A warehouse operator moves wrapped pallets between conveyors, floor places and racks, day and night, in dry halls where people also walk. It wants a driverless pallet forklift. A driver must still be able to sit in it and take over when the route is blocked. The operator runs the fleet with its own fitters and pays for every repair, so floor wheels and battery must be reachable without taking out the drive or the lifting gear. It expects a middle-priced machine: lost hours cost it more than the purchase.

The pallets are 1,165 mm square and 140 mm high. The site already has 48 V chargers and fork arms with ISO 2328 class 2A hooks, and both must fit.

| Need | Target or limit |
|---|---|
| Volume | 300 a year |
| Rated load | 1,600 kg, centred 600 mm ahead of the fork face |
| Top of forks | lowest 70 mm or less, highest 6,000 mm or more |
| Aisle for a right-angle turn with a pallet, 200 mm of clearance included | 3,400 mm at most |
| Length over forks, width, lowered height | 2,950, 1,600 and 3,400 mm at most |
| Mass with battery | 4,600 kg at most |
| Travel speed | 1.8 m/s or more |
| Lifting speed with rated load | 0.35 m/s or more |
| Ramps | 4%, loaded |
| Running time on one charge | 7 h at a mean draw of 3 kW |
| Sinking speed if a supply line to the lift fails | 0.6 m/s at most |
| Standards | ISO 3691-4 (driverless trucks), ISO 6055 (overhead guard), ISO 22915-3 (stability) |

## Design

Lengths run from the tail; sizes are in millimetres.

**1. Where the load sits while the truck moves**

A counterbalanced truck carries its load about 1,000 ahead of the front axle. That is 1,600 kg m, and a body centred some 650 behind the axle needs 2.5 t just to balance it on a level floor. At 6 m a 4% slope moves the load another 260 out, which raises that to 3.1 t before the mast is counted. The aisle rules it out: with 1,600 of truck behind that axle, the turn takes 1,600 + √(1,565² + 583²) + 200 = 3,470.

Legs outside the pallet avoid the overhang, but 1,165 plus two legs of 185 and 50 of clearance a side makes 1,635, over the width limit.

I therefore choose a reach truck. The legs stand 900 apart and the mast rolls 600 between them. Drawn back, the load centre is 355 ahead of the load axle. Reached out, the fork face is at 2,090, beyond the scanner pods at 2,044, so a wide pallet can go down to the floor.

The drive wheel is at 285 and the load axle at 1,735. Steered to 90 degrees, the truck turns about the middle of the load axle. With the pallet 55 off the fork face, the aisle is 1,735 + √(975² + 583²) + 200 = 3,071.

**2. Six metres from a low mast**

With 3,250 rails and 500 of overlap, a two-stage mast reaches about 5,560. Three stages are needed. The rails are steel channels, 2,820 long, 160 deep and 18 thick, nested 55 apart.

- The free lift gives 2 × 1,150 and the main lift 2 × 2,200. The forks run from 60 to 6,760.
- At full lift each moving stage keeps about 500 between its foot and head rollers.
- The load's 14.1 kN m bends each pair of rails to about 50 MPa.
- Wear-steel strips carry the head rollers.

**3. Oil, chains and a burst hose**

- Main lift: two rams, bore 55 and rod 45. At the 130 bar lift relief each pushes 31 kN. Its rod stands out 2,623 at most and buckles at π²EI/L² = 60 kN.
- Free lift: one ram, bore 75. I estimate 38 kN at rated load; it gives 57 kN at relief.
- Pump: 57 L/min over two pistons of 2,376 mm² moves the rams at 200 mm/s and the forks at 400. At an estimated 101 bar that is 9.6 kW, from a 15 kW motor.
- Rupture valves sit in the lift rams' own ports. They shut at 18 and 34 L/min, which is 0.25 and 0.26 m/s at the forks. With both lifts raised the two speeds add up: valves for 38 and 72 L/min would let the forks sink at 0.53 + 0.54 = 1.07 m/s. The controller keeps normal lowering below 0.22, lest a valve that shuts a tenth early stops it.

**4. Reaching, tilting and shifting**

| Axis | Needs | Has |
|---|---|---|
| Reach | about 3 t on a 4% slope: 1.2 kN, plus rolling | 13.7 kN pulling |
| Tilt | 1,600 × 9.81 × 0.735 = 11.5 kN m, plus the forks | 16.5 kN m |
| Sideshift | 9.5 kN of friction, estimated | 16.5 kN |

The yoke is fixed to a 60 shaft and swings with it, and the fork frame slides along the same shaft, so one part serves both motions. Two fork arms of 1,000 kg each share the load.

**5. One wheel that drives and steers**

- Traction: 36 N m × 17.97 leaves 600 N m after losses, or 3.5 kN at the tyre. A 4% ramp with 5.7 t and 1.5% rolling resistance takes 3.1 kN. At 2,000 rpm the truck runs at 2 m/s.
- Steering: turning on the spot scrubs a tyre 114 wide under about 21 kN. At a friction of 0.5 that is 0.5 × 21,000 × 0.0285 = 300 N m. The gear motor gives 370 at 90 degrees a second.
- Both motors stand still on the mount, so no cable crosses the steering joint.
- Load wheels: reached out at full lift, they carry nearly all of the 56 kN, up to 28 each on a level floor. The stub axle's 50 root, 55 from the wheel's middle, sees 125 MPa.

**6. Three wheels want to lean**

A rigid fourth wheel would lift the drive wheel off an uneven floor. I put a sprung castor on each side instead. Its two springs press 326 N/mm × 5 = 1.6 kN on a level floor. Its upper stop, 8 up, limits the lean to 1.3 degrees at the worst swivel, before the steel tip stop touches. On the crest of a 4% ramp it uses 0.04 × 170 × 1,280 / 1,450 = 6 of those 8. Three 2 mm shims let fitters follow the wear of the drive tyre.

**7. A battery that comes out by itself**

48 V × 620 Ah is 29.8 kWh; seven hours at 3 kW take 21, or 71%. The battery stands on a cradle that slides on acetal shoes. Two pins lock it to the legs, or couple it to the reach carriage, which draws it out 400 for watering or exchange. No winch is needed.

**8. Seeing people, and carrying one**

Three safety scanners, one in the tail and two at the leg tips, look round the truck. The navigation scanner stands on a roof pole, with its top at 3,060. The driver sits sideways under a steel guard with no opening over 150 wide. A stop button opens the main contactor, cuts the drives' torque and shuts the valves.

**9. Hoses that move with everything**

Lines to the mast swing in a loop under the battery, climb the outer stage and cross a pulley on the middle one. The lift hose is bent to 100 or more. Roof wiring runs inside the post.

**How 300 a year is made**

- Frame, mast and guard: laser- or flame-cut plate, bent or rolled where needed, and sawn channel and bar, then welded. Press tools would not pay.
- Motor hood and console: vacuum-formed ABS, with draft. Dash and oil tank: rotationally moulded polyethylene.
- Wheel hubs and drive rim: sand-cast ductile iron, turned where they fit.
- Cylinders: honed tube, chromed bar and turned ends.
- Pins, stubs and hose pulleys: turned. Gear ring and pinions: hobbed.
- Bought: motors, gearbox, slewing bearing, castors, mast rollers, chains, forks, valves, battery, sensors and controllers.

**Order of assembly**

1. Weld and paint the frame with its legs.
2. Fit castors, load wheels, scanners and reach cylinder.
3. Fit the tank and smaller electrics, then lower in the drive unit. Its wheel goes on from below, as in service. The motor controllers and the pump follow.
4. Nest the mast on the bench, with cylinders, pulleys and fork carriage.
5. Slide in the cradle, roll the mast between the legs and close the rails.
6. Fit battery, cab, guard, hood and rear panel, then the forks.

The rear panel and hood come off with the seat in place.

**Check against the brief**

| Target | Verdict |
|---|---|
| 300 a year | processes chosen for it |
| 1,600 kg at 600 | lifting force and forks met by calculation: 101 of 130 bar, and 2 × 1,000 kg; the rating is not shown until the tipping slopes are worked out; proof load to be tested |
| Fork height, from 70 or less to 6,000 or more | met: 60 to 6,760, or to 6,020 with the shorter stroke below |
| Aisle, 3,400 at most | met: 3,071 |
| Length, width, height: 2,950, 1,600 and 3,400 at most | met: 2,640; 1,404 over the pods; 3,060 |
| Mass, 4,600 kg at most | met by my tally of parts: 4,110 kg; to be weighed |
| Travel speed, 1.8 m/s or more | met by calculation: 2.0 m/s |
| Lifting speed, 0.35 m/s or more | met by calculation: 0.40 m/s |
| 4% ramp | met by calculation: 3.1 of 3.5 kN |
| 7 h at 3 kW | met by calculation: 71% of the charge |
| Failed lift line, 0.6 m/s at most | met by calculation: 0.25 + 0.26 = 0.51 m/s at most with both lifts raised, or 0.56 if their valves shut a tenth late |
| Floor wheels and battery within reach | met: drive wheel and castors drop out below, load wheels come off sideways once their scanner pod is unscrewed, and the battery slides out |
| 48 V chargers, class 2A hooks | voltage and hooks met; contact with the site's chargers to be tested |
| ISO 6055 | openings met; impact to be tested |
| ISO 3691-4 | missed: the creep limit below lacks its safe signals; the rest to be tested |
| ISO 22915-3 | not shown yet: tipping slopes to be worked out, then tested |
| Middle price | not costed |

**A raised load can still tip the truck**

- Reached out at full lift with the rated load, only about 3 kN stay on the drive wheel (estimate). The truck may only creep then. The safety controller must hold it to that, also under a driver, and needs safe signals of height, reach and travel speed. The encoders give only one signal for each motion, which is not enough. Which sensors to add, and where, has to be worked out.
- In that state it tips at an estimated 4.5% slope, where 4% is asked. Sideways the margin is thin, and the castors catch the truck rather than prevent the lean. The main lift's stroke must shrink from 2,200 to 1,830, which still takes the forks to 60 + 2,300 + 3,660 = 6,020. How to end it there has to be worked out, for shorter barrels would no longer reach the tie that holds their tops; then the tipping slopes both ways.

The model that follows has neither the sensors for the creep limit nor the shorter stroke. Both hold up its release, and so do the tipping slopes.

**Weak spots that stay open**
- The mast rollers press on the rails with up to 925 MPa (estimate). The pressure that their steel bears has to be worked out, and wear of the rails must be tested.
- The lift rams have no end cushions; the controller slows them by the position encoders. What a stop at full speed does to glands and mast has to be worked out.
- Sideshift friction leaves a modest reserve and depends on greasing. The force on dry pads must be measured.

design.py (build123d, millimetres) builds the pieces and their assembly, and ends with product, the parts list, where each made piece names the folder of its shop programs. Its other words: bodies: what moves as one, the first standing still; joins: how the copies of a body hold; joints: a tree, each at 0 in the pose drawn; stops: copies that meet at the end of a range; loops: pins that close a linkage; couples: gears, screws, belts and cables; rolls: how it runs on the floor; springs: their two ends; cables: drawn only; order: each copy with the way it comes from, and how far; show: about six seconds of the product at work; along: threaded on before the wire is fixed; bends: pressed aside as the other moves; carries: the load of its use; yearly: how many are made in a year; spec: the ratings, loads, sizes and flows of such a product; drives: what moves each axis; tools: tool points with their payload; unit: two parts of one bought reducer or screw. Part 1 of 8:

FILE: design.py
"""Automated reach truck, 1,600 kg at 600 mm. x runs from the tail toward the forks, y to the far side, z up."""

import math
from typing import NamedTuple

from build123d import *


ADD, CUT, KEEP = Mode.ADD, Mode.SUBTRACT, Mode.INTERSECT
FORE, AFT, FAR, NEAR, UP, DOWN = (1, 0, 0), (-1, 0, 0), (0, 1, 0), (0, -1, 0), (0, 0, 1), (0, 0, -1)
SIDES = (1, -1)


class Fixing(NamedTuple):
    """A set of screws: where they cross the joint face, the way their heads lie, thread, clamped thickness and length."""
    points: list
    way: tuple
    d: float
    grip: float
    length: float


class Ram(NamedTuple):
    """A hydraulic cylinder of the maker's own series."""
    bore: float
    rod: float
    stroke: float


class Guide(NamedTuple):
    """A mast roller on its stub: the shoulder under its race, the spigot's length, and the circlip's groove and thickness."""
    bore: float
    d: float
    width: float
    shoulder: float
    race: float
    spigot: float
    groove: float
    clip: float


def sin(degrees):
    return math.sin(math.radians(degrees))


def cos(degrees):
    return math.cos(math.radians(degrees))


def tan(degrees):
    return math.tan(math.radians(degrees))


def grid(xs, ys, zs):
    """Every point with one of these x, y and z."""
    xs, ys, zs = (v if isinstance(v, (tuple, list, range)) else [v] for v in (xs, ys, zs))
    return [(x, y, z) for y in ys for x in xs for z in zs]


def about(middle, half):
    return (middle + half, middle - half)


def circle(x, y, z, d, count, start=0):
    """Points on a level pitch circle."""
    return [(x + d / 2 * cos(start + 360 * k / count), y + d / 2 * sin(start + 360 * k / count), z) for k in range(count)]


def aim(point, way):
    """A place at the point whose z axis looks that way."""
    return Plane(point, z_dir=way).location


# ---------------------------------------------------------------- sizes: body

HALF = 635  # half the chassis width
TAIL_R, TAIL_ANGLE, CORNER_R = 1500, 20, 160  # the plan: tail arc, a short flat, corner arc, straight flank
TAIL_FLAT = (HALF - TAIL_R * sin(TAIL_ANGLE) - CORNER_R * (1 - sin(TAIL_ANGLE))) / cos(TAIL_ANGLE)
CORNER_X = TAIL_R * (1 - cos(TAIL_ANGLE)) + TAIL_FLAT * sin(TAIL_ANGLE) + CORNER_R * cos(TAIL_ANGLE)
TAIL_END = TAIL_R * math.radians(TAIL_ANGLE)  # girths, measured round the plan from the middle of the tail
CORNER_START = TAIL_END + TAIL_FLAT
CORNER_END = CORNER_START + CORNER_R * math.radians(90 - TAIL_ANGLE)
FLANK = CORNER_END - CORNER_X  # on the flank, girth = FLANK + x
CLEARANCE, DECK_Z, SILL_Z, FLOOR_Z, HOOD_Z, LID_Z, WALL_Z, SEAM_Z, ROOF_Z = 60, 280, 360, 550, 910, 1090, 1230, 1405, 2200
SKIRT_T, BELLY_T, DECK_T, BULK_T, PANEL_T, ROOF_T, FLOOR_T, BED_T, LID_T, COVER_T, FLANGE_T = 15, 40, 20, 20, 6, 10, 6, 10, 6, 4, 10
PANEL_INSET, LINING_INSET = 3, 55
EDGE_BREAK = 0.3  # the chamfer on cut edges that a hand meets
INSIDE = PANEL_INSET + PANEL_T
INSIDE_Y = HALF - INSIDE
CEILING_Z = ROOF_Z - ROOF_T
BULK_X = 620
BAY_X = BULK_X + BULK_T  # the battery bay begins here
NEAR_SEAM, FAR_SEAM, SEAM_GAP = -485, 133, 2
HUMP = [(500, DECK_Z), (560, 378, 60), (720, 378, 200), (FLANK + 440, DECK_Z, 150)]  # the skirt's edge at each corner
PILLAR_FOOT = [(FLANK + 485, 1372), (FLANK + 340, SEAM_Z, 300), (526, SEAM_Z)]
SIDE_EDGE = [(FLANK + 955, DECK_Z), (FLANK + 955, 412, 10), (FLANK + 642, 412, 40), (FLANK + 642, 935, 70), (FLANK + 975, 1085, 25), (FLANK + 800, 1275, 500)]
PILLAR_EDGE = [(FLANK + 340, 1880, 900), (FLANK + 340, 2060, 60), (FLANK + 500, 2095, 20), (FLANK + 562, ROOF_Z)]
WINDOW = [(580, 1955, 12), (665, 1945, 30), (668, 1790, 120), (580, 1685, 12)]
WINDOW_MIDDLE, WINDOW_FRAME_T, WINDOW_FRAME_W = (WINDOW[0][0] + WINDOW[2][0]) / 2, 2, 35
WINDOW_FRAME = [(WINDOW_MIDDLE - s, *rest) for s, *rest in [(WINDOW[0][0], 1831), *WINDOW, (WINDOW[0][0], 1829)]]
WINDOW_FRAME_INSET = CORNER_R - math.sqrt((CORNER_R - INSIDE) ** 2 - (WINDOW_FRAME[0][0] + WINDOW_FRAME_T / 2) ** 2)
ROOF_SEAM, BROW_Z = -200, 2075
ROOF_FRONT = [(550, -INSIDE_Y), (825, 0, 1300), (595, INSIDE_Y, 120), (450, INSIDE_Y)]
VENT_X, VENT_Z, VENT_PITCH, VENT_SLOTS = 308, 705, 16, 17
HORN_X, HORN_Z = 420, 1168
GRILLE_Y, GRILLE_Z, FAN_HOLES = -40, 630, 105
SLOT_HALF, SLOT_TOP, SCANNER_H = 300, 150, 160
SCANNER_Z = DECK_Z - DECK_T  # all three safety scanners hang from this level
TAIL_SCANNER_X = 58
COUNTER_X, COUNTER_T, COUNTER_INSET, COUNTER_LAND = (70, 520), 120, 35, 15  # a counterweight in each corner of the tail, under the deck
COUNTER_Y, NEAR_COUNTER_Y = 90, 390  # their inner edges; the reach cylinder and its hose lie beside the near one
REAR_LUGS, PEG_HOLE = ((-400, DECK_Z), (100, DECK_Z), (-460, 950)), 17  # girth and height of the lugs by which the rear panel hangs
COVER_POSTS, COVER_SCREW_Z, COVER_PLUG_AT, COVER_PLUG_D = (55, -120), 500, (-20, 465), 80
STEP_EDGE = [(24, 135), (205, 245, 30), (205, 470, 20), (92, 470)]
POST_X, POST_Y, POST_D = 255, 570, 70
LOOM_SPOT, EYE_HOLE, TAIL_HOLE, LEG_HOLE, POD_CABLE_Y = (592, 557), (210, 355), (150, 330), (570, 200), 610  # where cables pass a plate
STAY_X, STAY_Y, STAY_D = 655, 400, 22
ROOF_RIBS, RIB_ANGLE = ((473, 441), (589, 115), (622, -28), (616, -220)), 49
HOOD_DRAFT, HOOD_X, HOOD_RIM, HOOD_NEAR, HOOD_SLOT_W = 4, 34, 555, -465, 20
SHELF_Z, CONSOLE_HALF, RIDGE_X, RIDGE_Z, RIDGE_SWEEP, RIDGE_DROP, RIDGE_W = 1190, 620, 790, 1325, 55, 70, 70
SCREEN_X, SCREEN_T = 990, 6
SEAT_X, SEAT_Y, CARRIER_T, SPACER_H = 340, -190, 8, 5
HOUSING_X, HOUSING_Y, HOUSING_H, HOUSING_T = (150, 370), (-290, 190), 210, 2
POLE_X, POLE_Y, POLE_H = 456, -85, 700
POST_PORT, POLE_PORT = 110, 40  # cable holes, above each tube's foot

# ---------------------------------------------------------------- sizes: legs, wheels, drive

STEER_X, WHEELBASE, LEG_GAP = 285, 1450, 900
AXLE_X = STEER_X + WHEELBASE
LOAD_D, LOAD_W, HUB_D, DRIVE_D, DRIVE_W, RIM_D = 285, 100, 230, 343, 114, 270
AXLE_Z, DRIVE_Z = LOAD_D / 2, DRIVE_D / 2
DRIVE_WELL, CASTOR_WELL, CASTOR_X, CASTOR_Y = 400, 250, 420, 475  # a sprung stabiliser castor swivels in a well on each side of the drive wheel
CASTOR_D, CASTOR_W, CASTOR_TRAIL, CASTOR_ARM, CASTOR_TRAVEL = 150, 80, 35, 100, (-4, 8)  # the wheel's travel is counted from a level floor
CASTOR_PLATE, CASTOR_HOLES, CASTOR_T, CASTOR_BOSS_H, CASTOR_PILOT, SWIVEL_D = (200, 160), (160, 120), 12, 22, 30, 130
CASTOR_PIN_D, CASTOR_STOP, CASTOR_CHEEK_Y, CASTOR_CHEEK_T = 20, 50, CASTOR_W / 2 + 2, 8  # the arm's stop pin stands that far over its pivot
CASTOR_Z, CASTOR_PIVOT = CASTOR_D / 2, CASTOR_ARM - CASTOR_TRAIL
CASTOR_RANGE = [math.degrees(math.asin(rise / CASTOR_ARM)) for rise in CASTOR_TRAVEL]
SPRING_D, SPRING_BORE, SPRING_FREE, SPRING_FITTED, SPRING_RATE, SPRING_Y, SPRING_Z = 40, 20, 102, 97, 163, 65, 105  # heavy-load die springs to ISO 10243
SPRING_SEATS = grid(-CASTOR_TRAIL, about(0, SPRING_Y), SPRING_Z)
SHIMS, SHIM_T = 3, 2  # over each castor
CASTOR_H = DECK_Z - DECK_T - SHIMS * SHIM_T
TYRE_PRESS, BEARING_PRESS, BUSH_PRESS, RUBBER_PRESS = 0.2, 0.02, 0.09, 0.6  # interference on the diameter
RAIL_W, RAIL_H, RAIL_T = 160, 50, 18  # one channel for legs and mast
REACH_Z, WEB_T, TIP_X, HOOD_START, WHEEL_HOOD_T = 190, 15, 1895, 1535, 8
LEG_MIDDLE = (BAY_X + HOOD_START) / 2
WEB_Y = LEG_GAP / 2 + RAIL_H
LEG_Y = WEB_Y + WEB_T
WHEEL_Y = LEG_Y + 5
TIP_EDGE = [(HOOD_START, DECK_Z - 4), (1670, 320, 120), (TIP_X, 320, 80), (TIP_X, 100)]
COVER_EDGE = [(HOOD_START + 3, 260), (1725, 310, 250), (TIP_X, 235)]
AXLE_D, WHEEL_BEARING, BEARING_SEATS, BRAKE_RECESS = 50, (50, 90, 20), (24, 74), 22  # 6210
CONDUIT_D, CONDUIT_L, CONDUIT_X = 14, 60, AXLE_X - 160  # the brake cable passes the wheel inside the web
POD_X, POD_Y, POD_R, POD_T, POD_Z = 1972, 630, 66, 8, 142
POD_MIDDLE = (POD_Z + POD_T + SCANNER_Z) / 2
DUCT_R, DUCT_X, DUCT_TOP = 4 * CONDUIT_D, TIP_X - 25, TIP_EDGE[1][1] - WHEEL_HOOD_T - CONDUIT_D / 2  # the scanner's cable passes the wheel in a tube
MODULE, RING_TEETH, PINION_TEETH, BACKLASH, GEAR_W = 3, 117, 20, 0.2, 25
GEAR_CENTRES = MODULE * (RING_TEETH + PINION_TEETH) / 2
RING_Z, SLEW_D, SLEW_H, SLEW_STEP, SLEW_SEAT, MOUNT_T, PILOT_D = 397, 340, 40, 8, 3, 25, 200
SLEW_Z, SLEW_RECESS = RING_Z + GEAR_W, SLEW_D + 0.1
MOUNT_Z = SLEW_Z + SLEW_STEP + SLEW_H - SLEW_SEAT
MOTOR_Z = MOUNT_Z + MOUNT_T
MOTOR_D, MOTOR_H, BELL_H, BRAKE_H = 190, 200, 70, 55
DRIVE_SPLINE, BRAKE_SPLINE, SPLINE_PLAY, SPLINE_L = (23, 28, 6), (21, 25, 5), 0.04, 30  # ISO 14, six splines: root, outside and width
STEER_ANGLE, ENCODER_ANGLE = 247.5, 22.5
ENCODER_Z, ENCODER_W, ENCODER_SHAFT, ENCODER_FLAT, PINION_HUB_D, PINION_HUB_H = RING_Z + 5, 15, 10, 4.5, 26, 12  # the encoder's pinion and its hub
PINION_X, PINION_Y = STEER_X + GEAR_CENTRES * cos(STEER_ANGLE), GEAR_CENTRES * sin(STEER_ANGLE)
ENCODER_X, ENCODER_Y = STEER_X + GEAR_CENTRES * cos(ENCODER_ANGLE), GEAR_CENTRES * sin(ENCODER_ANGLE)
HELICAL_RATIO, BEVEL_RATIO, BEVEL_Y = 68 / 20, 37 / 7, 95
MOUNT_WEB_Y, MOUNT_WEB_X, MOUNT_WEB_T = 240, 290, 20
PUMP_X, PUMP_Y, BRACKET_H, BRACKET_T, BOBBIN_H, BOBBIN_HALF = 265, -420, 123, 8, 20, 80
PUMP_Z, PUMP_PORTS = DECK_Z + BRACKET_H + BOBBIN_H, -85
SAE_A_PILOT, SAE_A_BOLTS = 82.55, 106.4  # SAE A two-bolt pump face
# The tank holds 30.5 L and is filled with 26.5, which leaves 13% of air; the cylinders take 16.5, which leaves 70 over the strainer
TANK_SIZE, TANK_WALL, TANK_R, PORT_D = (240, 355, 430), 5, 36, 25
NICHE_DEPTH, NICHE_W, NICHE_H, NICHE_R = 120, 100, 112, 12  # the suction hose lies in a niche of the tank
FILTER_HOLE, SUCTION_HOLE, SUCTION_BORE, STRAP_Y = 66, 46, 32, -335
SUCTION_HOSE, SPIGOT_L, HOSE_CLIP_W = (38, 50), 32, 12  # the hose's bore, which both spigots have outside, and its outside
SUCTION_X = BULK_X - TANK_SIZE[0] + NICHE_DEPTH
SUCTION_L = SUCTION_X - PUMP_X - 60
TANK_X, TANK_Y = BULK_X - TANK_SIZE[0] / 2, TANK_SIZE[1] / 2 - INSIDE_Y  # in the corner of bulkhead and side panel
BATTERY_SIZE = (355, 1223, 784)  # DIN 43531 C, 48 V 620 Ah
CRADLE_T, SHOE_T, SHOE_Y, SHOE_W, CRADLE_TRAVEL = 5, 12, 534, 110, 400  # the battery's cradle slides on the legs
LOCK_Y, TOW_Y = about(SHOE_Y, 28)  # its two pins stand in the lock holes or in the tow holes
LOCK_PIN_D, LOCK_PIN_GRIP, LOCK_PIN_L, LOCK_HOLE = 20, 55, 62, 21
PIN_BLOCK_W, PIN_BLOCK_T, EAR_T, EAR_GAP = 50, 25, 20, 3
BATTERY_X, BATTERY_Z, CRADLE_FRONT = BAY_X + 5, DECK_Z + SHOE_T + CRADLE_T, LEG_MIDDLE + PIN_BLOCK_W / 2
BATTERY_FRONT = BATTERY_X + BATTERY_SIZE[0]
SWITCH_D, SWITCH_PITCH, SWITCH_L, SWITCH_TAB_Z, SWITCH_TAB_T, SWITCH_NUT_T = 18, 1, 50, 244, 8, 4  # a switch in each leg sees the pin's tip
SWITCH_Z = BATTERY_Z + PIN_BLOCK_T - LOCK_PIN_L - 3
DUCT = [(720, SWITCH_TAB_Z + CONDUIT_D / 2), (HOOD_START + 10, SWITCH_TAB_Z + CONDUIT_D / 2), (AXLE_X - 45, DUCT_TOP), (DUCT_X, DUCT_TOP), (DUCT_X, POD_MIDDLE + 28)]
CHARGER_X, CHARGER_Z, CONTACT_X, CONTACT_SEAT, LEAD_HOLE, TERMINAL_OFFSET, LEAD_T = 850, 705, 45, 40, 36, 6, 4
POLES, POLE_TOP, MAIN_LEAD, CHARGE_LEAD = ((51, 357), (51, 435)), 740, 20, 12  # the battery's plus and minus
LEAD_Z, LEAD_BOWS, TRAY_CUT = BATTERY_Z + POLE_TOP - 12, (870, 900), 85  # the leads lie on the cells in a bow, which the cradle's travel draws out
MAST_WINDOW, LEAD_WINDOW = (-195, -35, 122, 250, 25), (-612, -498, 985, 1076, 12)  # where the mast's lines, and the battery's leads and plug, pass the bulkhead
COOLER_T, INVERTER_YS, INVERTER_Z = 10, (15, -170), 660
BOX_HEIGHTS, TERMINALS, VALVE_PORTS, DROP_X = (45, 55, 75), (100, 137, 174), range(-68, 69, 34), 580
BOARD_PLUGS = {"supply": (-58, -38), "mast": (-25, -38), "valves": (35, 38), "brakes": (-55, 38), "fans": (-28, 38)}
BOARD_SIZE, BOARD_HOLES, BOARD_Y, BOARD_Z, BOARD_LIFT = (160, 100, 1.6), (75, 45), 440, 440, 10

# ---------------------------------------------------------------- sizes: mast (u: ahead of the rails' middle)

MAST_X, MAST_HALF, STAGE_STEP, RAIL_L = 1190, 385, 55, 2820
MIDDLE_Y, INNER_Y, CHEEK_Y = (MAST_HALF - k * STAGE_STEP for k in (1, 2, 3))
OUTER_Z, MIDDLE_Z, INNER_Z, FOOT_T = 95, 120, 150, 25  # where each stage's rails begin
BACK = -RAIL_W / 2
ROLLER_GAP, SPIGOT_D, HOLDER_T, HOLDER_DROP = STAGE_STEP - RAIL_H, 40, 10, 420
FOOT_GUIDE, HEAD_GUIDE = Guide(55, 123, 30, ROLLER_GAP, 24, RAIL_T, 52, 2), Guide(45, 95, 22, 2, 17, HOLDER_T, 42.5, 1.75)
PAD_D, PAD_SEAT, PAD_PLAY, DISC_T, ADJUSTER_D = 36, 18, 0.7, 4, 16  # the play a side, with the pad's screw backed right off
FOOT_ROLLER, HEAD_ROLLER, CARRIAGE_ROLLERS, REACH_ROLLERS = 80, RAIL_L - 15, (165, 355, 545), (-445, 40)
TRACK_T, TRACK_H, TRACK_L = 12, 25, 2330  # two strips on each moving rail's back make it an I section
RAIL_END, END_T, BUFFER_D, BUFFER_LS = TIP_X + 13, 15, 30, (20, 45)  # the reach's end stops
BUFFER_Y = LEG_GAP / 2 + FOOT_GUIDE.width / 2
REACH, MAIN, FREE = Ram(55, 45, 600), Ram(55, 45, 2200), Ram(75, 65, 1150)
BARREL_T, BASE_H, SOCKET_H, PISTON_H, NOSE_H, COLLAR_H, GLAND_H, PORT_Z, EYE_H = 5, 65, 8, 32, 18, 30, 34, 45, 32
ROD_START = BASE_H + SOCKET_H + PISTON_H
ROD_THREAD, STUD_THREAD, STUD_L, GLAND_PITCH, PORT_THREAD, OIL_WAY, FITTING_H = 16, 24, 30, 2, 18, 12, 16
RUPTURE_H, BANJO_Z, BANJO_SPOUT, WELD_BEVEL, WELD_ROOM = 39, 35, 45, 4, 5  # WELD_ROOM: on the diameter, where a barrel's seam passes a hole
SPOT_FACE_D, SPOT_FACE_DEPTH, PORT_SEAL, PORT_STUD = 27, 3, (18.7, 26, 1.5), -10.5  # ports M18 x 1.5 to ISO 9974-1, for a bonded seal
LEAD_IN, LEAD_IN_ANGLE = 1.5, 30  # the cone on each barrel's mouth and rod's end, over which the seals go on
LEAD_IN_L = LEAD_IN / tan(LEAD_IN_ANGLE)
# Grooves as (depth, width): rod seal to ISO 5597, wiper to ISO 6195 A, piston seal to ISO 7425-1, guide tape to ISO 10766.
ROD_GROOVE, WIPER_GROOVE, PISTON_GROOVE, TAPE_GROOVE, WIPER_LIP = (4, 6.3), (4, 5), (5.5, 4.2), (2.5, 9.7), 2
GLAND_SEAL, GLAND_TAPES, ROD_SEAL, PISTON_SEAL, PISTON_TAPE = -9, (4, 32), 46, 6, 14  # where they lie
STATIC_GROOVE, BACK_UP_T = (2, 3.4), 1.4  # the gland's O-ring; its groove is wider by the back-up ring, ISO 3601-4, which lies on the side away from the oil
BACK_UP = GLAND_SEAL + STATIC_GROOVE[1] / 2
WIPER = COLLAR_H + GLAND_H - WIPER_LIP - WIPER_GROOVE[1]
MAIN_U, MAIN_Y, FREE_U = -130, 340, 8
SIDE_T, CROSS_U, CROSS_T, HEEL_T = 15, -185, 20, 15
BOSS_Z, BOSS_H, BOSS_FLATS, DOWEL_D, DOWEL_L = 824, 28, 50, 25, 50
DOWEL_SEAT = DOWEL_L - SIDE_T - RAIL_T + 0.5  # in the boss
SIDE_Y = LEG_GAP / 2 - ROLLER_GAP
RAM_Y, CLEVIS_PIN, CLEVIS_GAP, CLEVIS_TOP, CLEVIS_FOOT = -260, 40, 26, 40, -60  # top and foot: from the ram's axis
SHOULDER_D, SHOULDER_L, SHOULDER_THREAD_L = 20, 70, 22  # ISO 7379
RAM_Z = CLEARANCE + BELLY_T - CLEVIS_FOOT
RAM_FRONT = MAST_X + CROSS_U - CROSS_T - CLEVIS_PIN
RAM_REAR = RAM_FRONT - 860
TIE_Z, HEAD_Z, MAST_TOP, CAP_U, CAP_T, TIE_T, TIE_H, GUSSET_Y, GUSSET_Z = 2375, 2905, 3000, -365, 15, 20, 90, 283, 2510
TIE_U, BAND_T, TIE_FLARE = -290, 15, 60
TIE_EDGE = [(40, MAST_HALF), (-200, MAST_HALF, 25), (TIE_U, 295, 25), (TIE_U, -295, 25), (-200, -MAST_HALF, 25), (40, -MAST_HALF)]
LOW_TIE_Z, SADDLE_Z, SADDLE_TIE_Z, TOP_TIE_Z, ANCHOR_BAR_Z, ANCHOR_BAR_H = 290, 1365, 1345, 2870, 320, 40
SADDLE_T, HEAD_T, BAND, TAKE_UP = 40, 30, (-35, 65), 30  # a chain anchor's head stands TAKE_UP off its seat
SADDLE_HALF, SADDLE_STRAP_T, SADDLE_STRAP_W, SADDLE_STRAP_U = FREE.bore / 2 + BARREL_T, 3, 30, -38
ANCHOR_L, SPLIT_PIN_D, SPLIT_PIN_Z = 100, 4, -93
# Leaf chains to ISO 4347: two LH1244 for the main lift, one LH1266 for the free lift. The same roller and anchor take both
FREE_CHAIN_W, CHAIN_GROOVE, ANCHOR_W, ANCHOR_SLOT = 46, 48, 33, 6.8
PITCH_R, CHAIN_D, HOSE_D, LIFT_HOSE_D, PULLEY_W, PULLEY_DROP, PULLEY_CHEEK_T, PIN_D = 70, 16, 10, 21, 60, 90, 12, 40
HOSE_BEND, MAST_PULLEY_W, MAST_PULLEY_DROP = 100, 68, 118  # the lift hose is SAE 100R17, DN 12: 210 bar, bent to 90 at the least
REACH_HOSE_D, REACH_HOSE_BEND, REACH_HOSE_Y, REACH_HOSE_Z = 14, 60, -372, 218  # to the reach cylinder's piston side: SAE 100R17, DN 8, bent to 55 at the least
REACH_HOSE_PASS = -335  # its y where it passes the near castor
PIN_FIT, PIN_HEAD, PIN_GROOVE, PIN_LOCK, TILT_LOCK = 0.02, 5, 37.5, 27, 19  # a screw through each pin's head, this far off its axis, keeps it from turning
PULLEY_PITCH = PULLEY_W + 1 + PULLEY_CHEEK_T
PULLEY_U, CHAIN_Y, HOSE_Y, CROSSHEAD_Z, CROSSHEAD_T = -188, 230, PULLEY_PITCH, 1515, 25
LANES, LANE_DS = (-22, -10, 2, 20, -33), (HOSE_D, HOSE_D, HOSE_D, LIFT_HOSE_D, 8)  # two hoses and a cable to the forks, the lift hose, the lamps' cable
CLAMP_W, CLAMP_H = 25, 18
RISER_X, DEAD_X, LIVE_X, RISING_X = MAST_X - 154, MAST_X + TIE_U - BAND_T - CLAMP_H, MAST_X + PULLEY_U + PITCH_R, MAST_X + FREE_U - PITCH_R
MAST_PULLEY_R = (LIVE_X - DEAD_X) / 2
LOOP_X, LOOP_Y, LOOP_Z, GATE_Z = 960, -47.5, OUTER_Z + PORT_Z + LANES[3], 500
LAMP_Z = 2130

# ---------------------------------------------------------------- sizes: fork carriage (w: above the forks' top face)

FORK_Z, FORK_LOWEST, FORK_Y, FORK_L, FORK_W, FORK_T, FORK_FACE = 900, 60, 280, 1150, 100, 40, 300
FREE_OUT = (FORK_Z - FORK_LOWEST) / 2  # how far the free lift's ram stands out
BAR_H, LIP_T, LIP_H, BAR_LOW = 407, 16, 13, 76 - FORK_T  # ISO 2328 class 2A
BAR_TOP, BAR_HALF, BACKING_T, BACKING_H = BAR_LOW + BAR_H, 410, 24, 80
FRAME_U = FORK_FACE - FORK_T - LIP_T
LATCH = (-FORK_T - LIP_T / 2 - 1, 0, BAR_TOP)  # on a fork
BACKING_U = FRAME_U - BACKING_T
BACKING_WS = (BAR_LOW + LIP_H + BACKING_H / 2, BAR_TOP - LIP_H - BACKING_H / 2)
PIVOT_U, PIVOT_W, SHAFT_D, BUSH_D, CHEEK_T, ARM_T, PLATE_U = 165, 390, 60, 65, 25, 20, 95
FLAT_DEPTH, YOKE_PLAY = 1.5, 0.5
SHAFT_FIT = 0.18  # ground off the tilt shaft, which is c8 once it is chromed; its bushes close to SHAFT_D as they are pressed in
ARM_Y = CHEEK_Y - CHEEK_T - YOKE_PLAY - ARM_T / 2
TILT_W, TILT_BASE_U, TILT_PIN_D, TILT_SPAN, TILT_RANGE = 145, -25, 25, 110, (-4, 3)
TILT_Y = -ARM_Y + TILT_SPAN / 2
SHIFT, SHIFT_W, HANGER_Y, WEAR_T, YOKE_T, TUBE_D, TUBE_T = 60, 265, 297.5, 6, 25, 80, 8
YOKE_U = BACKING_U - WEAR_T - YOKE_T - 0.1  # the back of the yoke's bar
SHAFT_HALF = HANGER_Y + CHEEK_T / 2 + SHIFT + 5
ARM_FRONT, HANGER_LEG, HANGER_LEG_H = 45, 22, 90  # the yoke's plates ahead of shaft and pin; a hanger's leg on the lower backing bar
BACKREST_U, BACKREST_W, BACKREST_BAR_W, BACKREST_T, SLAT_PITCH = 278, 1150, 530, 10, 68
LUG_W, LUG_T, LUG_NOSE, RIB_W, BRIDGE_W, BRIDGE_T = 150, 25, 14, 490, 205, 15
CATCH_W = TOP_TIE_Z - FORK_LOWEST - 2 * FREE.stroke - 10  # the cheeks' catches stay 10 under their stops at full lift
PALLET, PALLET_H, PALLET_BOARD, PALLET_X, LOAD_L, LOAD_H = 1165, 140, 22, 1545, 1060, 880

# ---------------------------------------------------------------- datums of the groups

TRUCK = Location()
DECK = Pos(0, 0, DECK_Z)
BULKHEAD = Pos(BULK_X, 0, 0)
FLOOR = Pos(0, 0, FLOOR_Z)
LID = Pos(0, 0, LID_Z)
ROOF = Pos(0, 0, ROOF_Z)
DRIVE = Pos(STEER_X, 0, 0)
MOTOR = Pos(STEER_X, 0, MOTOR_Z)
STEER_MOTOR = Pos(PINION_X, PINION_Y, MOTOR_Z)
ENCODER = Pos(ENCODER_X, ENCODER_Y, MOTOR_Z)
DRIVE_WHEEL = Pos(STEER_X, 0, DRIVE_Z) * Rot(-90, 0, 0)
LOAD_WHEELS = [Pos(AXLE_X, s * WHEEL_Y, AXLE_Z) * Rot(-90 * s, 0, 0) for s in SIDES]
CASTORS = [Pos(CASTOR_X, s * CASTOR_Y, 0) for s in SIDES]
POD = Pos(POD_X, POD_Y, SCANNER_Z)
REACH_RAILS = [Pos(BAY_X, s * WEB_Y, REACH_Z) * Rot(0, 90, 90 - 90 * s) for s in SIDES]
PUMP = Pos(PUMP_X, PUMP_Y, PUMP_Z)
PUMP_FOOT = Pos(PUMP_X, PUMP_Y, DECK_Z)
PUMP_STATOR = PUMP * Rot(0, 0, 90)
ELBOW = PUMP * aim((-50, 0, PUMP_PORTS), AFT)
OUTLET = Pos(-115, 0, PUMP_PORTS) * Rot(-40, 0, 0)  # the elbow's spout, from the pump
TANK = Pos(TANK_X, TANK_Y, DECK_Z)
FILTER, FILLER = (TANK * Pos(x, y, TANK_SIZE[2]) for x, y in ((-15, -45), (-58, -120)))
STRAP = Pos(TANK_X, STRAP_Y, DECK_Z)
SUCTION = aim((SUCTION_X, PUMP_Y, PUMP_Z + PUMP_PORTS), AFT)
SUCTION_LINE = SUCTION * Pos(0, 0, 8)
VALVES = Pos(480, -118, MOTOR_Z)
PRESSURE_SOCKET = (-26, -20, 145)  # on the valve block
BATTERY = Pos(BATTERY_X, 0, BATTERY_Z)
SHOES = [Pos(BATTERY_X, y, DECK_Z) for y in about(0, SHOE_Y)]
CHARGER = Pos(CHARGER_X, -BATTERY_SIZE[1] / 2, CHARGER_Z) * Rot(90, 0, 0)
ON_WALL = Plane((0, 0, 0), x_dir=NEAR, z_dir=AFT).location  # a unit on the bulkhead: its y points up
INVERTERS = [Pos(BULK_X - COOLER_T, y, INVERTER_Z) * ON_WALL for y in INVERTER_YS]
CONTACTOR, FUSE, FUSE_BOX, PLUG = (Pos(BULK_X, y, z) * ON_WALL for y, z in ((-315, 785), (-410, 785), (-496, 742), (-555, 900)))
RELAY = Pos(BULK_X, 330, 480) * ON_WALL * Rot(0, 0, 90)
BOARD = Pos(BULK_X - BOARD_LIFT, BOARD_Y, BOARD_Z) * ON_WALL
STEER_DRIVER, CONVERTER, SAFETY = (Pos(440, y, DECK_Z) for y in (315, 430, 545))
SEAT_CARRIER = Pos(SEAT_X, SEAT_Y, HOOD_Z - COVER_T)
SEAT = SEAT_CARRIER * Pos(0, 0, SPACER_H)
CHARGE_GUARD = SEAT_CARRIER * Pos(-110, -270, -48) * Rot(90, 0, 0)  # behind the bulkhead in the motor bay's fresh air, out of the cells' gas
PRECHARGE = SEAT_CARRIER * Pos(205, -125, -CARRIER_T) * Rot(180, 0, 90)  # over the contactor
CONTROLS, ARMREST = Pos(675, 120, SHELF_Z), Pos(670, -245, SHELF_Z)
TILLER = Pos(380, 550, WALL_Z + FLANGE_T)
HAND_WHEEL = Pos(-30, -265, 140) * Rot(14, 0, 0)  # on the tiller
PEDALS = [Pos(x, 440, FLOOR_Z) for x in (290, 410, 530)]
HOOD_FAN = Pos(HOOD_X + COVER_T / cos(HOOD_DRAFT) + (GRILLE_Z - HOOD_RIM) * tan(HOOD_DRAFT), GRILLE_Y, GRILLE_Z) * Rot(0, 90 + HOOD_DRAFT, 0)
SIDE_FAN = Pos(VENT_X, -INSIDE_Y, VENT_Z) * Rot(-90, 0, 0)
HORN = Pos(HORN_X, -INSIDE_Y, HORN_Z) * Rot(-90, 0, 0)
SIDE_STOPS = [aim((900, s * (HALF - PANEL_INSET), 1122), (0, s, 0)) for s in SIDES]
STOP_Y = 330
STOP_FALL = (STOP_Y / CONSOLE_HALF) ** 2
CONSOLE_STOP = aim((RIDGE_X + RIDGE_W / 2 - RIDGE_SWEEP * STOP_FALL, STOP_Y, RIDGE_Z - RIDGE_DROP * STOP_FALL), (0, 2 * RIDGE_DROP * STOP_FALL / STOP_Y, 1))
COMPUTER, BEACON, SPOT = Pos(260, -40, ROOF_Z), Pos(255, -470, ROOF_Z), Pos(95, 335, ROOF_Z)
AERIAL = Pos(260, -10, ROOF_Z + HOUSING_H)
EYE = Pos(165, 355, CEILING_Z)
POLE = Pos(POLE_X, POLE_Y, ROOF_Z)
NAVIGATOR = POLE * Pos(0, 0, POLE_H + 2 * FLANGE_T)
MAST = Pos(MAST_X, 0, 0)
CARRIAGE = Pos(MAST_X, 0, FORK_Z)
LAMPS = [Pos(MAST_X, s * MAST_HALF, LAMP_Z) * Rot(0, 0, 90 - 90 * s) for s in SIDES]
RANGERS = [Pos(BAY_X, -370, 200) * Rot(0, 90, 0), Pos(MAST_X - 217, -100, TIE_Z + FOOT_T), Pos(MAST_X + 60, 150, INNER_Z) * Rot(0, 0, 90)]
MANIFOLD = MAST * Pos(MAIN_U, HOSE_Y, OUTER_Z)
CLAMPS = [Plane(at, x_dir=across, z_dir=way).location for at, across, way in (
    ((LOOP_X, LOOP_Y, LOOP_Z), DOWN, FORE), ((DEAD_X, HOSE_Y, TIE_Z + 45), FAR, AFT), ((800, SIDE_Y - SIDE_T - CLAMP_H, LOOP_Z), DOWN, NEAR),
    ((RISER_X, HOSE_Y, BOSS_Z + 185), FAR, FORE), ((LIVE_X, HOSE_Y, GATE_Z), FAR, AFT), ((RISING_X, HOSE_Y, SADDLE_TIE_Z + 75), FAR, FORE))]
SELECTOR = CARRIAGE * Pos(PLATE_U, 150, 240) * ON_WALL
SHIFTER = CARRIAGE * Pos(PIVOT_U, ARM_Y - ARM_T / 2, SHIFT_W) * Rot(-90, 0, 0)
BACKREST = CARRIAGE * Pos(BACKREST_U, 0, 0)
PALLET_EYE = CARRIAGE * Pos(BACKING_U + BACKING_T / 2, 0, BACKING_WS[0] + BACKING_H / 2)


def on(places, points, d, grip, length, way=UP):
    """A fixing given in the coordinates of a unit, or of several units that face the same way."""
    places = places if isinstance(places, list) else [places]
    turned_way = (places[0] * Pos(way)).position - places[0].position
    return Fixing([tuple((place * Pos(p)).position) for place in places for p in points], tuple(turned_way), d, grip, length)


def girth(s, z, inset=0):
    """The place on the body's skin at that girth and height: x along the girth, y up, z inward."""
    side, s = math.copysign(1, s), abs(s)
    angle = math.degrees(min(s, TAIL_END) / TAIL_R)
    x, y = TAIL_R * (1 - cos(angle)), TAIL_R * sin(angle)
    run = max(s - TAIL_END, 0)
    if s > CORNER_START:
        angle += math.degrees((min(s, CORNER_END) - CORNER_START) / CORNER_R)
        x, y, run = CORNER_X - CORNER_R * cos(angle), HALF - CORNER_R * (1 - sin(angle)), max(s - CORNER_END, 0)
    inward = Vector(cos(angle), -side * sin(angle), 0)
    spot = Vector(x + run * sin(angle), side * (y + run * cos(angle)), z)
    return Plane(spot + inward * inset, x_dir=(side * sin(angle), cos(angle), 0), z_dir=inward).location


# ---------------------------------------------------------------- screwed joints

CLEAR = {3: 3.4, 4: 4.5, 5: 5.5, 6: 6.6, 8: 9, 10: 11, 12: 13.5, 16: 17.5}
WASHER_T = 2  # ISO 7094 M6, under each head that bears on plastic
FAN_SPOTS = grid(about(0, FAN_HOLES / 2), about(0, FAN_HOLES / 2), 0)
SCANNER_SPOTS = grid(0, about(0, 28), 0)
STOP_FIX = Fixing(grid(290, about(0, 570), CLEARANCE), DOWN, 12, 20, 40)
CASTOR_FIX = on(CASTORS, grid(*[about(0, pitch / 2) for pitch in CASTOR_HOLES], DECK_Z - DECK_T), STOP_FIX.d, CASTOR_BOSS_H + SHIMS * SHIM_T, STOP_FIX.length,
    DOWN)  # the castors take the same screw as the tip stops
COVER_FIX = [Fixing([(AXLE_X, s * (HALF - PANEL_T), AXLE_Z)], (0, s, 0), 8, PANEL_T, 20) for s in SIDES]
WHEEL_BRAKE_FIX = [on(w, circle(0, 0, LEG_Y - WHEEL_Y, 150, 4, 45), 8, 12, 25) for w in LOAD_WHEELS]
POD_FIX = Fixing(grid(TIP_X, about(0, 540), about(POD_MIDDLE, 22)), FORE, 8, POD_T, 16)
TAIL_SCANNER_FIX = on(Pos(TAIL_SCANNER_X, 0, SCANNER_Z), SCANNER_SPOTS, 6, DECK_T, 30)
POD_SCANNER_FIX = on([Pos(POD_X, s * POD_Y, SCANNER_Z) for s in SIDES], SCANNER_SPOTS, 6, POD_T, 16)
LUG_FIX = Fixing([tuple(girth(s, z, INSIDE + 30).position) for s, z in REAR_LUGS], UP, 10, 0, 16)  # their heads are the pegs
PANEL_FIX = [on(girth(s, COVER_SCREW_Z, INSIDE + COVER_T), [(0, 0, 0)], 6, COVER_T + WASHER_T, 16, DOWN) for s in COVER_POSTS]
REAR_COVER_FIX = [on(girth(s, z, INSIDE), [(0, 0, 0)], 6, COVER_T + WASHER_T, 12) for s, z in ((-150, 335), (20, 335), (-425, 720))]
COVER_PLUG = girth(*COVER_PLUG_AT, INSIDE)
MOUNT_FIX = Fixing(grid((320, 450, 580), about(0, MOUNT_WEB_Y), MOUNT_Z), UP, 12, MOUNT_T, 45)
SLEW_FIX = Fixing(circle(STEER_X, 0, MOUNT_Z + SLEW_SEAT, 310, 8), UP, 10, MOUNT_T - SLEW_SEAT, 40)
RING_FIX = Fixing(circle(STEER_X, 0, RING_Z, 234, 8, 22.5), UP, 10, GEAR_W + SLEW_H - 11, 65)
MOTOR_FIX = on(MOTOR, circle(0, 0, 0, 218, 4, 60), 12, 15, 35)
BRAKE_FIX = on(MOTOR, circle(0, 0, MOTOR_H + BELL_H, 132, 3), 8, BRAKE_H - 9, 60)
STEER_FIX = on(STEER_MOTOR, circle(0, 0, 0, 114, 4, 45), 8, 12, 25)
PINION_FIX = Fixing([(PINION_X, PINION_Y, RING_Z)], DOWN, 8, 3, 20)
ENCODER_FIX = on(ENCODER, circle(0, 0, 0, 68, 2, 90), 4, 6, 16)
RIM_FIX = on(DRIVE_WHEEL, circle(0, 0, 5, 100, 5), 12, 20, 40, DOWN)
BRACKET_FIX = on(PUMP_FOOT, grid(about(0, 60), about(0, 152), 0), 8, BRACKET_T, 20)
BOBBIN_FIX = on(PUMP, grid(about(0, BOBBIN_HALF), about(0, BOBBIN_HALF), 0), 8, 12, 20)
PUMP_FIX = on(PUMP, grid(0, about(0, SAE_A_BOLTS / 2), 0), 10, 12, 25, DOWN)
ELBOW_FIX = on(ELBOW, [(0, 0, 0)], PORT_THREAD, 0, 12)
STRAP_FIX = [on(STRAP, [(-TANK_SIZE[0] / 2 - 25, 0, 0)], 8, 2, 16), Fixing([(BULK_X, STRAP_Y, DECK_Z + TANK_SIZE[2] + 22)], AFT, 8, 2, 16)]
FILTER_FIX = on(FILTER, circle(0, 0, 0, 92, 4, 45), 6, 8, 20)
VALVE_FIX = on(VALVES, grid(0, about(0, 96), 0), 8, 12, 25)
COOLER_FIX = Fixing(grid(BULK_X, (-240, 85), about(INVERTER_Z, 135)), AFT, 8, COOLER_T, 25)
INVERTER_FIX = on(INVERTERS, grid(about(0, 75), about(0, 108), 0), 6, 8, 16)
CONTACTOR_FIX = on(CONTACTOR, grid(about(0, 36), 0, 0), 6, 4, 16)
FUSE_BOX_FIX, CHARGE_GUARD_FIX, RELAY_FIX = (on(p, grid(about(0, 36), 0, 0), 6, 4, 16) for p in (FUSE_BOX, CHARGE_GUARD, RELAY))
FUSE_FIX = on(FUSE, grid(0, about(0, 24), 0), 6, 4, 16)
PRECHARGE_FIX = on(PRECHARGE, grid(about(0, 36), 0, 0), 6, 4, 10)
PLUG_FIX = on(PLUG, grid(about(0, 59), 0, 0), 6, 4, 16)
BOX_FIX = on([STEER_DRIVER, CONVERTER, SAFETY], grid(about(0, 82), 0, 0), 6, 4, 16)
BOARD_FIX = on(BOARD, grid(about(0, BOARD_HOLES[0]), about(0, BOARD_HOLES[1]), 0), 3, BOARD_SIZE[2], 6)
SIDE_FAN_FIX = on(SIDE_FAN, FAN_SPOTS, 4, 25, 30)
HOOD_FAN_FIX = on(HOOD_FAN, FAN_SPOTS, 4, COVER_T, 12, DOWN)
HORN_FIX = on(HORN, grid(about(0, 50), 0, 0), 4, 6, 12)
LOCK_FIX = Fixing(grid(BATTERY_FRONT, [y for middle in about(0, SHOE_Y) for y in about(middle, 22)], BATTERY_Z + 85), FORE, 10, 6, 16)
SHOE_FIX = on(SHOES, grid((70, 190, 310), 0, SHOE_T), 6, CRADLE_T, 16)
CHARGER_FIX = on(CHARGER, grid(about(0, 95), about(0, 145), 0), 8, 18, 30)
CONTACT_FIX = on(CHARGER, grid(about(0, CONTACT_X), about(0, 100), CONTACT_SEAT), 6, 8, 20)
TERMINAL_FIX = on(CHARGER, grid(about(0, CONTACT_X), TERMINAL_OFFSET, CONTACT_SEAT), 8, CONTACT_FIX.grip, 25)
FLOOR_FIX = Fixing([(x, y, FLOOR_Z - FLOOR_T) for x, y in ((245, 330), (590, 290), (590, 595))], UP, 8, FLOOR_T, 20)
PEDAL_FIX = on(PEDALS, grid(about(0, 25), -70, 0), 6, 4, 10)
CARRIER_FIX = Fixing(grid(BULK_X, (SEAT_Y - 170, SEAT_Y, SEAT_Y + 170), HOOD_Z - 60), AFT, 10, CARRIER_T, 25)
SEAT_FIX = on(SEAT_CARRIER, grid(about(0, 150), about(0, 195), 0), 8, SPACER_H + 6, 20)
HATCH_FIX = on(SEAT_CARRIER, grid((-110, 110), -236, 0), 6, 2 * COVER_T, 16)
HOOD_SLOTS = [(x, y) for x, y, _ in SEAT_FIX.points if x < SEAT_X]
CUSHION_FIX = on(SEAT, grid(-170, about(0, 120), 70), 8, 10, 20, AFT)
LID_FIX = Fixing(grid(BULK_X + BULK_T / 2, (-450, -150, 150, 500), LID_Z), UP, 8, LID_T, 20)
CONSOLE_FIX = Fixing(grid(690, (-520, -75, 520), SHELF_Z - COVER_T), UP, 6, COVER_T + WASHER_T, 16)
CONTROLS_FIX = on(CONTROLS, grid(0, about(0, 100), 0), 6, COVER_T + WASHER_T, 16, DOWN)
ARMREST_FIX = on(ARMREST, grid(0, about(0, 90), 0), 6, COVER_T + WASHER_T, 16, DOWN)
SCREEN_FIX = Fixing(grid(SCREEN_X, (-370, -70, 230), LID_Z + 38), FORE, 6, SCREEN_T + WASHER_T, 16)
WALL_FIX = Fixing([(BULK_X, 380, 860), (BULK_X, 380, 1050), (BULK_X, -50, 1050), (BULK_X, -420, 1050)], AFT, 6, COVER_T + WASHER_T, 16)
DASH_FIX = Fixing([(350, INSIDE_Y, 1150), (510, INSIDE_Y, 1150), (430, INSIDE_Y, 830)], FAR, 6, PANEL_T, 20)
TILLER_FIX = on(TILLER, grid(about(0, 45), about(0, 30), 0), 8, 10, 20)
POST_SPOTS = grid(about(POST_X, 47), about(POST_Y, 25), 0)
POST_FIX = [on(DECK, POST_SPOTS, 10, FLANGE_T, 25), on(Pos(0, 0, CEILING_Z), POST_SPOTS, 10, FLANGE_T, 20, DOWN)]
PILLAR_FIX = Fixing([tuple(girth(-s, SEAM_Z, INSIDE + 24).position) for s in (585, 670, 755)], UP, 10, FLANGE_T, 20)
STAY_FIX = Fixing([(STAY_X, STAY_Y, CEILING_Z)], UP, 6, ROOF_T, 20)
LINING_FIX = Fixing(grid(275, LINING_INSET - HALF, (1500, 2020)), FAR, 6, COVER_T + WASHER_T, 16)
HOUSING_FIX = Fixing(grid((HOUSING_X[0] + 30, HOUSING_X[1] - 30), (HOUSING_Y[0] - 16, HOUSING_Y[1] + 16), ROOF_Z), UP, 6, HOUSING_T, 10)
COMPUTER_FIX = on(COMPUTER, grid(0, about(0, 130), 0), 6, 4, 12)
POLE_FIX = on(POLE, circle(0, 0, 0, 108, 4, 45), 8, FLANGE_T, 20)
NAVIGATOR_FIX = on(NAVIGATOR, circle(0, 0, 0, 108, 4, 45), 8, FLANGE_T, 20, DOWN)
BEACON_SPOTS = grid(about(0, 42), 0, 0)

BEACON_FIX = on(BEACON, BEACON_SPOTS, 4, 6, 10)
SPOT_FIX = on(SPOT, grid(0, about(0, 55), 0), 6, 4, 12)
EYE_FIX = on(EYE, grid(0, about(0, 85), 0), 6, 4, 12, DOWN)
HEEL_FIX = on(MAST, grid(CROSS_U, (-200, -120, -40, 160, 210, 260), 225), 12, CROSS_T, 35, AFT)
BOSSES = [Pos(MAST_X, s * (MAST_HALF + SIDE_T), BOSS_Z) * Rot(-90 * s, 0, 0) for s in SIDES]
BOSS_FIX = [on(b, [(0, 0, DOWEL_SEAT)], 16, BOSS_H - DOWEL_SEAT, 30) for b in BOSSES]
BOSS_RING_FIX = [on(b, circle(0, 0, -SIDE_T, 110, 4, 45), 10, SIDE_T + FLANGE_T, 40) for b in BOSSES]
OUTER_HOLDER_FIX, MIDDLE_HOLDER_FIX = ([Fixing(grid(about(MAST_X, 32), s * (y - RAIL_T), about(z + HEAD_ROLLER - 110, 35)), (0, s, 0), 10, grip, grip + 12) for s in SIDES]
    for y, z, grip in ((MAST_HALF, OUTER_Z, RAIL_T + CAP_T), (MIDDLE_Y, MIDDLE_Z, RAIL_T)))
RAIL_STOPS = [Pos(RAIL_END, s * WEB_Y, REACH_Z) * Rot(90 - 90 * s, 0, 0) for s in SIDES]
RAIL_STOP_FIX = on(RAIL_STOPS, grid(0, about(-RAIL_H / 2, 13), about(0, (RAIL_W - RAIL_T) / 2)), 10, END_T, 35, FORE)
CARRIAGE_STOPS = [MAST * Pos(BACK, y, TOP_TIE_Z) for y in about(0, CHEEK_Y - 20)]
CARRIAGE_STOP_FIX = on(CARRIAGE_STOPS, grid(0, 0, about(TIE_H / 2, 22)), 10, TIE_T, 40, FORE)
BASE_FIX = on(MAST, [*grid(MAIN_U, about(0, MAIN_Y), OUTER_Z), (FREE_U, 0, INNER_Z)], 16, FOOT_T, 45, DOWN)
HEAD_FIX = on(MAST, grid(MAIN_U, about(0, MAIN_Y), HEAD_Z), 16, HEAD_T, 50)
CROSSHEAD_FIX = on(MAST, [(FREE_U, 0, CROSSHEAD_Z + FREE_OUT)], 16, CROSSHEAD_T, 50)
SADDLE_FIX = on(MAST, grid(BACK, about(0, 26), SADDLE_Z + SADDLE_T / 2), 16, TIE_T, 40, AFT)
SADDLE_STRAP_FIX = [on(MAST, [(SADDLE_STRAP_U, s * SADDLE_HALF, SADDLE_Z + SADDLE_T / 2)], 8, SADDLE_STRAP_T, 16, (0, s, 0)) for s in SIDES]
LAMP_BRACKET_FIX = [on(p, grid(about(0, 30), 0, -35), 6, 4, 16, FAR) for p in LAMPS]
LAMP_FIX = on([p * Pos(0, 58, 0) for p in LAMPS], BEACON_SPOTS, 4, 6, 10)
RANGER_FIX = [on(p, grid(about(0, 26), 0, 0), 4, 6, 16) for p in RANGERS]
MANIFOLD_FIX = on(MANIFOLD, grid(0, about(0, 40), 0), 6, 4, 16)
CLAMP_FIX = [on(p, grid((-46, 38), 0, -CLAMP_H), 6, 25, 35) for p in CLAMPS]
SELECTOR_FIX = on(SELECTOR, grid(0, about(0, 58), 0), 6, 4, 16)
SHIFT_FIX = on(CARRIAGE, grid(PIVOT_U, ARM_Y - ARM_T / 2, about(SHIFT_W, 23)), 8, ARM_T, 30, FAR)
SHIFT_ROD_FIX = on(CARRIAGE, [(PIVOT_U, HANGER_Y - CHEEK_T / 2, SHIFT_W)], 10, CHEEK_T, 40, FAR)
WEAR_PADS = [CARRIAGE * Pos(YOKE_U + YOKE_T, s * TILT_Y, BACKING_WS[0]) for s in SIDES]
WEAR_FIX = on(WEAR_PADS, grid(0, about(0, 45), 0), 6, WEAR_T - 1, 16, FORE)
NIPPLE_FIX = on(WEAR_PADS, [(-YOKE_T, 0, 0)], 6, 0, 5.5, AFT)
BACKREST_FIX = [on(CARRIAGE, [p for w in BACKING_WS for p in grid(BACKING_U + BACKING_T / 2, s * BAR_HALF, w)], 12, BACKREST_T, 35, (0, s, 0)) for s in SIDES]
PALLET_EYE_FIX = on(PALLET_EYE, grid(0, about(0, 55), 0), 6, 4, 16)


# ---------------------------------------------------------------- features, used inside BuildPart


def outline(points):
    """A sketch through corners (a, b) or (a, b, radius)."""
    with BuildSketch(mode=Mode.PRIVATE) as sketch:
        Polygon(*[p[:2] for p in points], align=None)
        for a, b, *radius in points:
            if radius and radius[0]:
                fillet(sketch.vertices().sort_by_distance((a, b, 0))[0], radius[0])
    return sketch.sketch


def rect(a0, a1, b0, b1, r=0):
    return [(a0, b0, r), (a1, b0, r), (a1, b1, r), (a0, b1, r)]


def mirrored(points):
    """The same corners on the other side of the first axis, in the order that closes the outline."""
    return [(a, -b, *r) for a, b, *r in reversed(points)]


def near(points):
    """Corners given by girth, taken to the near side."""
    return [(-s, *rest) for s, *rest in points]


def band(path, t):
    """The section of bent sheet: path is one face, and the metal lies t to its left."""
    corners = [Vector(p[0], p[1]) for p in path]
    lefts = [Vector(UP).cross(b - a).normalized() for a, b in zip(corners, corners[1:])]
    other = []
    for p, corner, before, after in zip(path, corners, lefts[:1] + lefts, lefts + lefts[-1:]):
        spot = corner + (before + after) * (t / (1 + before.dot(after)))
        other.append((spot.X, spot.Y, *(r - math.copysign(1, before.cross(after).Z) * t for r in p[2:])))
    return [*path, *reversed(other)]


def plan(inset, front):
    """The body's plan, that far inside the skirt, up to x = front."""
    apex = TAIL_R - (TAIL_R - inset) / cos(TAIL_ANGLE)
    half = [(apex + (HALF - inset) * tan(TAIL_ANGLE), HALF - inset, CORNER_R - inset), (front, HALF - inset)]
    return [(apex, 0, TAIL_R - inset), *half, *mirrored(half)]


def along_x(points, x0, x1, mode=ADD):
    extrude(Plane.YZ.offset(x0) * outline(points), x1 - x0, dir=FORE, mode=mode)


def along_y(points, y0, y1, mode=ADD):
    extrude(Plane.XZ.offset(-y0) * outline(points), y1 - y0, dir=FAR, mode=mode)


def along_z(points, z0, z1, mode=ADD):
    extrude(Plane.XY.offset(z0) * outline(points), z1 - z0, dir=UP, mode=mode)


def block(x0, x1, y0, y1, z0, z1, r=0, mode=ADD):
    along_z(rect(x0, x1, y0, y1, r), z0, z1, mode)


def pads(size, places, mode=ADD):
    """Boxes that stand on these places."""
    with Locations(*places):
        Box(*size, align=(Align.CENTER, Align.CENTER, Align.MIN), mode=mode)


def rods(d, length, starts=((0, 0, 0),), way=UP, mode=ADD):
    with Locations(*[aim(p, way) for p in starts]):
        Cylinder(d / 2, length, align=(Align.CENTER, Align.CENTER, Align.MIN), mode=mode)


def holes(d, length, starts=((0, 0, 0),), way=UP):
    rods(d, length, starts, way, CUT)


def turned(profile, at=TRUCK, mode=ADD):
    """A body of revolution about z, from corners (diameter, z) or (diameter, z, radius)."""
    revolve(at * (Plane.XZ * outline([(d / 2, *rest) for d, *rest in profile])), Axis.Z.located(at), mode=mode)


def ring(bore, d, z0, z1, edge=0.5):
    """The profile of a ring with broken edges."""
    return [(bore, z0 + edge), (bore + 2 * edge, z0), (d - 2 * edge, z0), (d, z0 + edge), (d, z1 - edge), (d - 2 * edge, z1), (bore + 2 * edge, z1), (bore, z1 - edge)]


def faces_of(fixings, origin):
    """Each screw's place on its joint face, seen from a piece that stands at origin."""
    return [origin.inverse() * aim(p, f.way) for f in fixings for p in f.points]


def clear(origin, *fixings, head=0):
    """Clearance holes through the clamped piece, with counterbores that deep."""
    for f in fixings:
        with Locations(*faces_of([f], origin)):
            with Locations((0, 0, f.grip / 2)):
                Cylinder(CLEAR[f.d] / 2, f.grip + 1, mode=CUT)
            if head:
                with Locations((0, 0, f.grip + head / 2)):
                    Cylinder(0.75 * f.d + 1.5, head, mode=CUT)


def countersunk(place, d, t):
    """A clearance hole from the place up through t, with the seat of an ISO 10642 head."""
    rim = 2.25 * d
    turned([(0, 0), (CLEAR[d], 0), (CLEAR[d], t - (rim - CLEAR[d]) / 2), (rim, t), (0, t)], place, CUT)


def sink(origin, *fixings):
    for f in fixings:
        for place in faces_of([f], origin):
            countersunk(place, f.d, f.grip)


def tap(origin, depth, *fixings):
    """Tapped holes through that thickness."""
    for f in fixings:
        with Locations(*[p * Pos(0, 0, -depth / 2) for p in faces_of([f], origin)]):
            Cylinder(f.d / 2, depth + 0.2, mode=CUT)


PITCH = {3: 0.5, 4: 0.7, 5: 0.8, 6: 1, 8: 1.25, 10: 1.5, 12: 1.75, 16: 2, 18: 1.5, 24: 2}


def blind_thread(place, d, depth):
    """A tapped hole below the place, with its tap drill three pitches deeper."""
    core, floor = d - PITCH[d], -depth - 3 * PITCH[d]
    turned([(0, 0), (d, 0), (d, -depth), (core, -depth), (core, floor), (0, floor - 0.3 * core)], place, CUT)


def tap_blind(origin, *fixings):
    for f in fixings:
        for place in faces_of([f], origin):
            blind_thread(place, f.d, f.length - f.grip + 2 * PITCH[f.d])
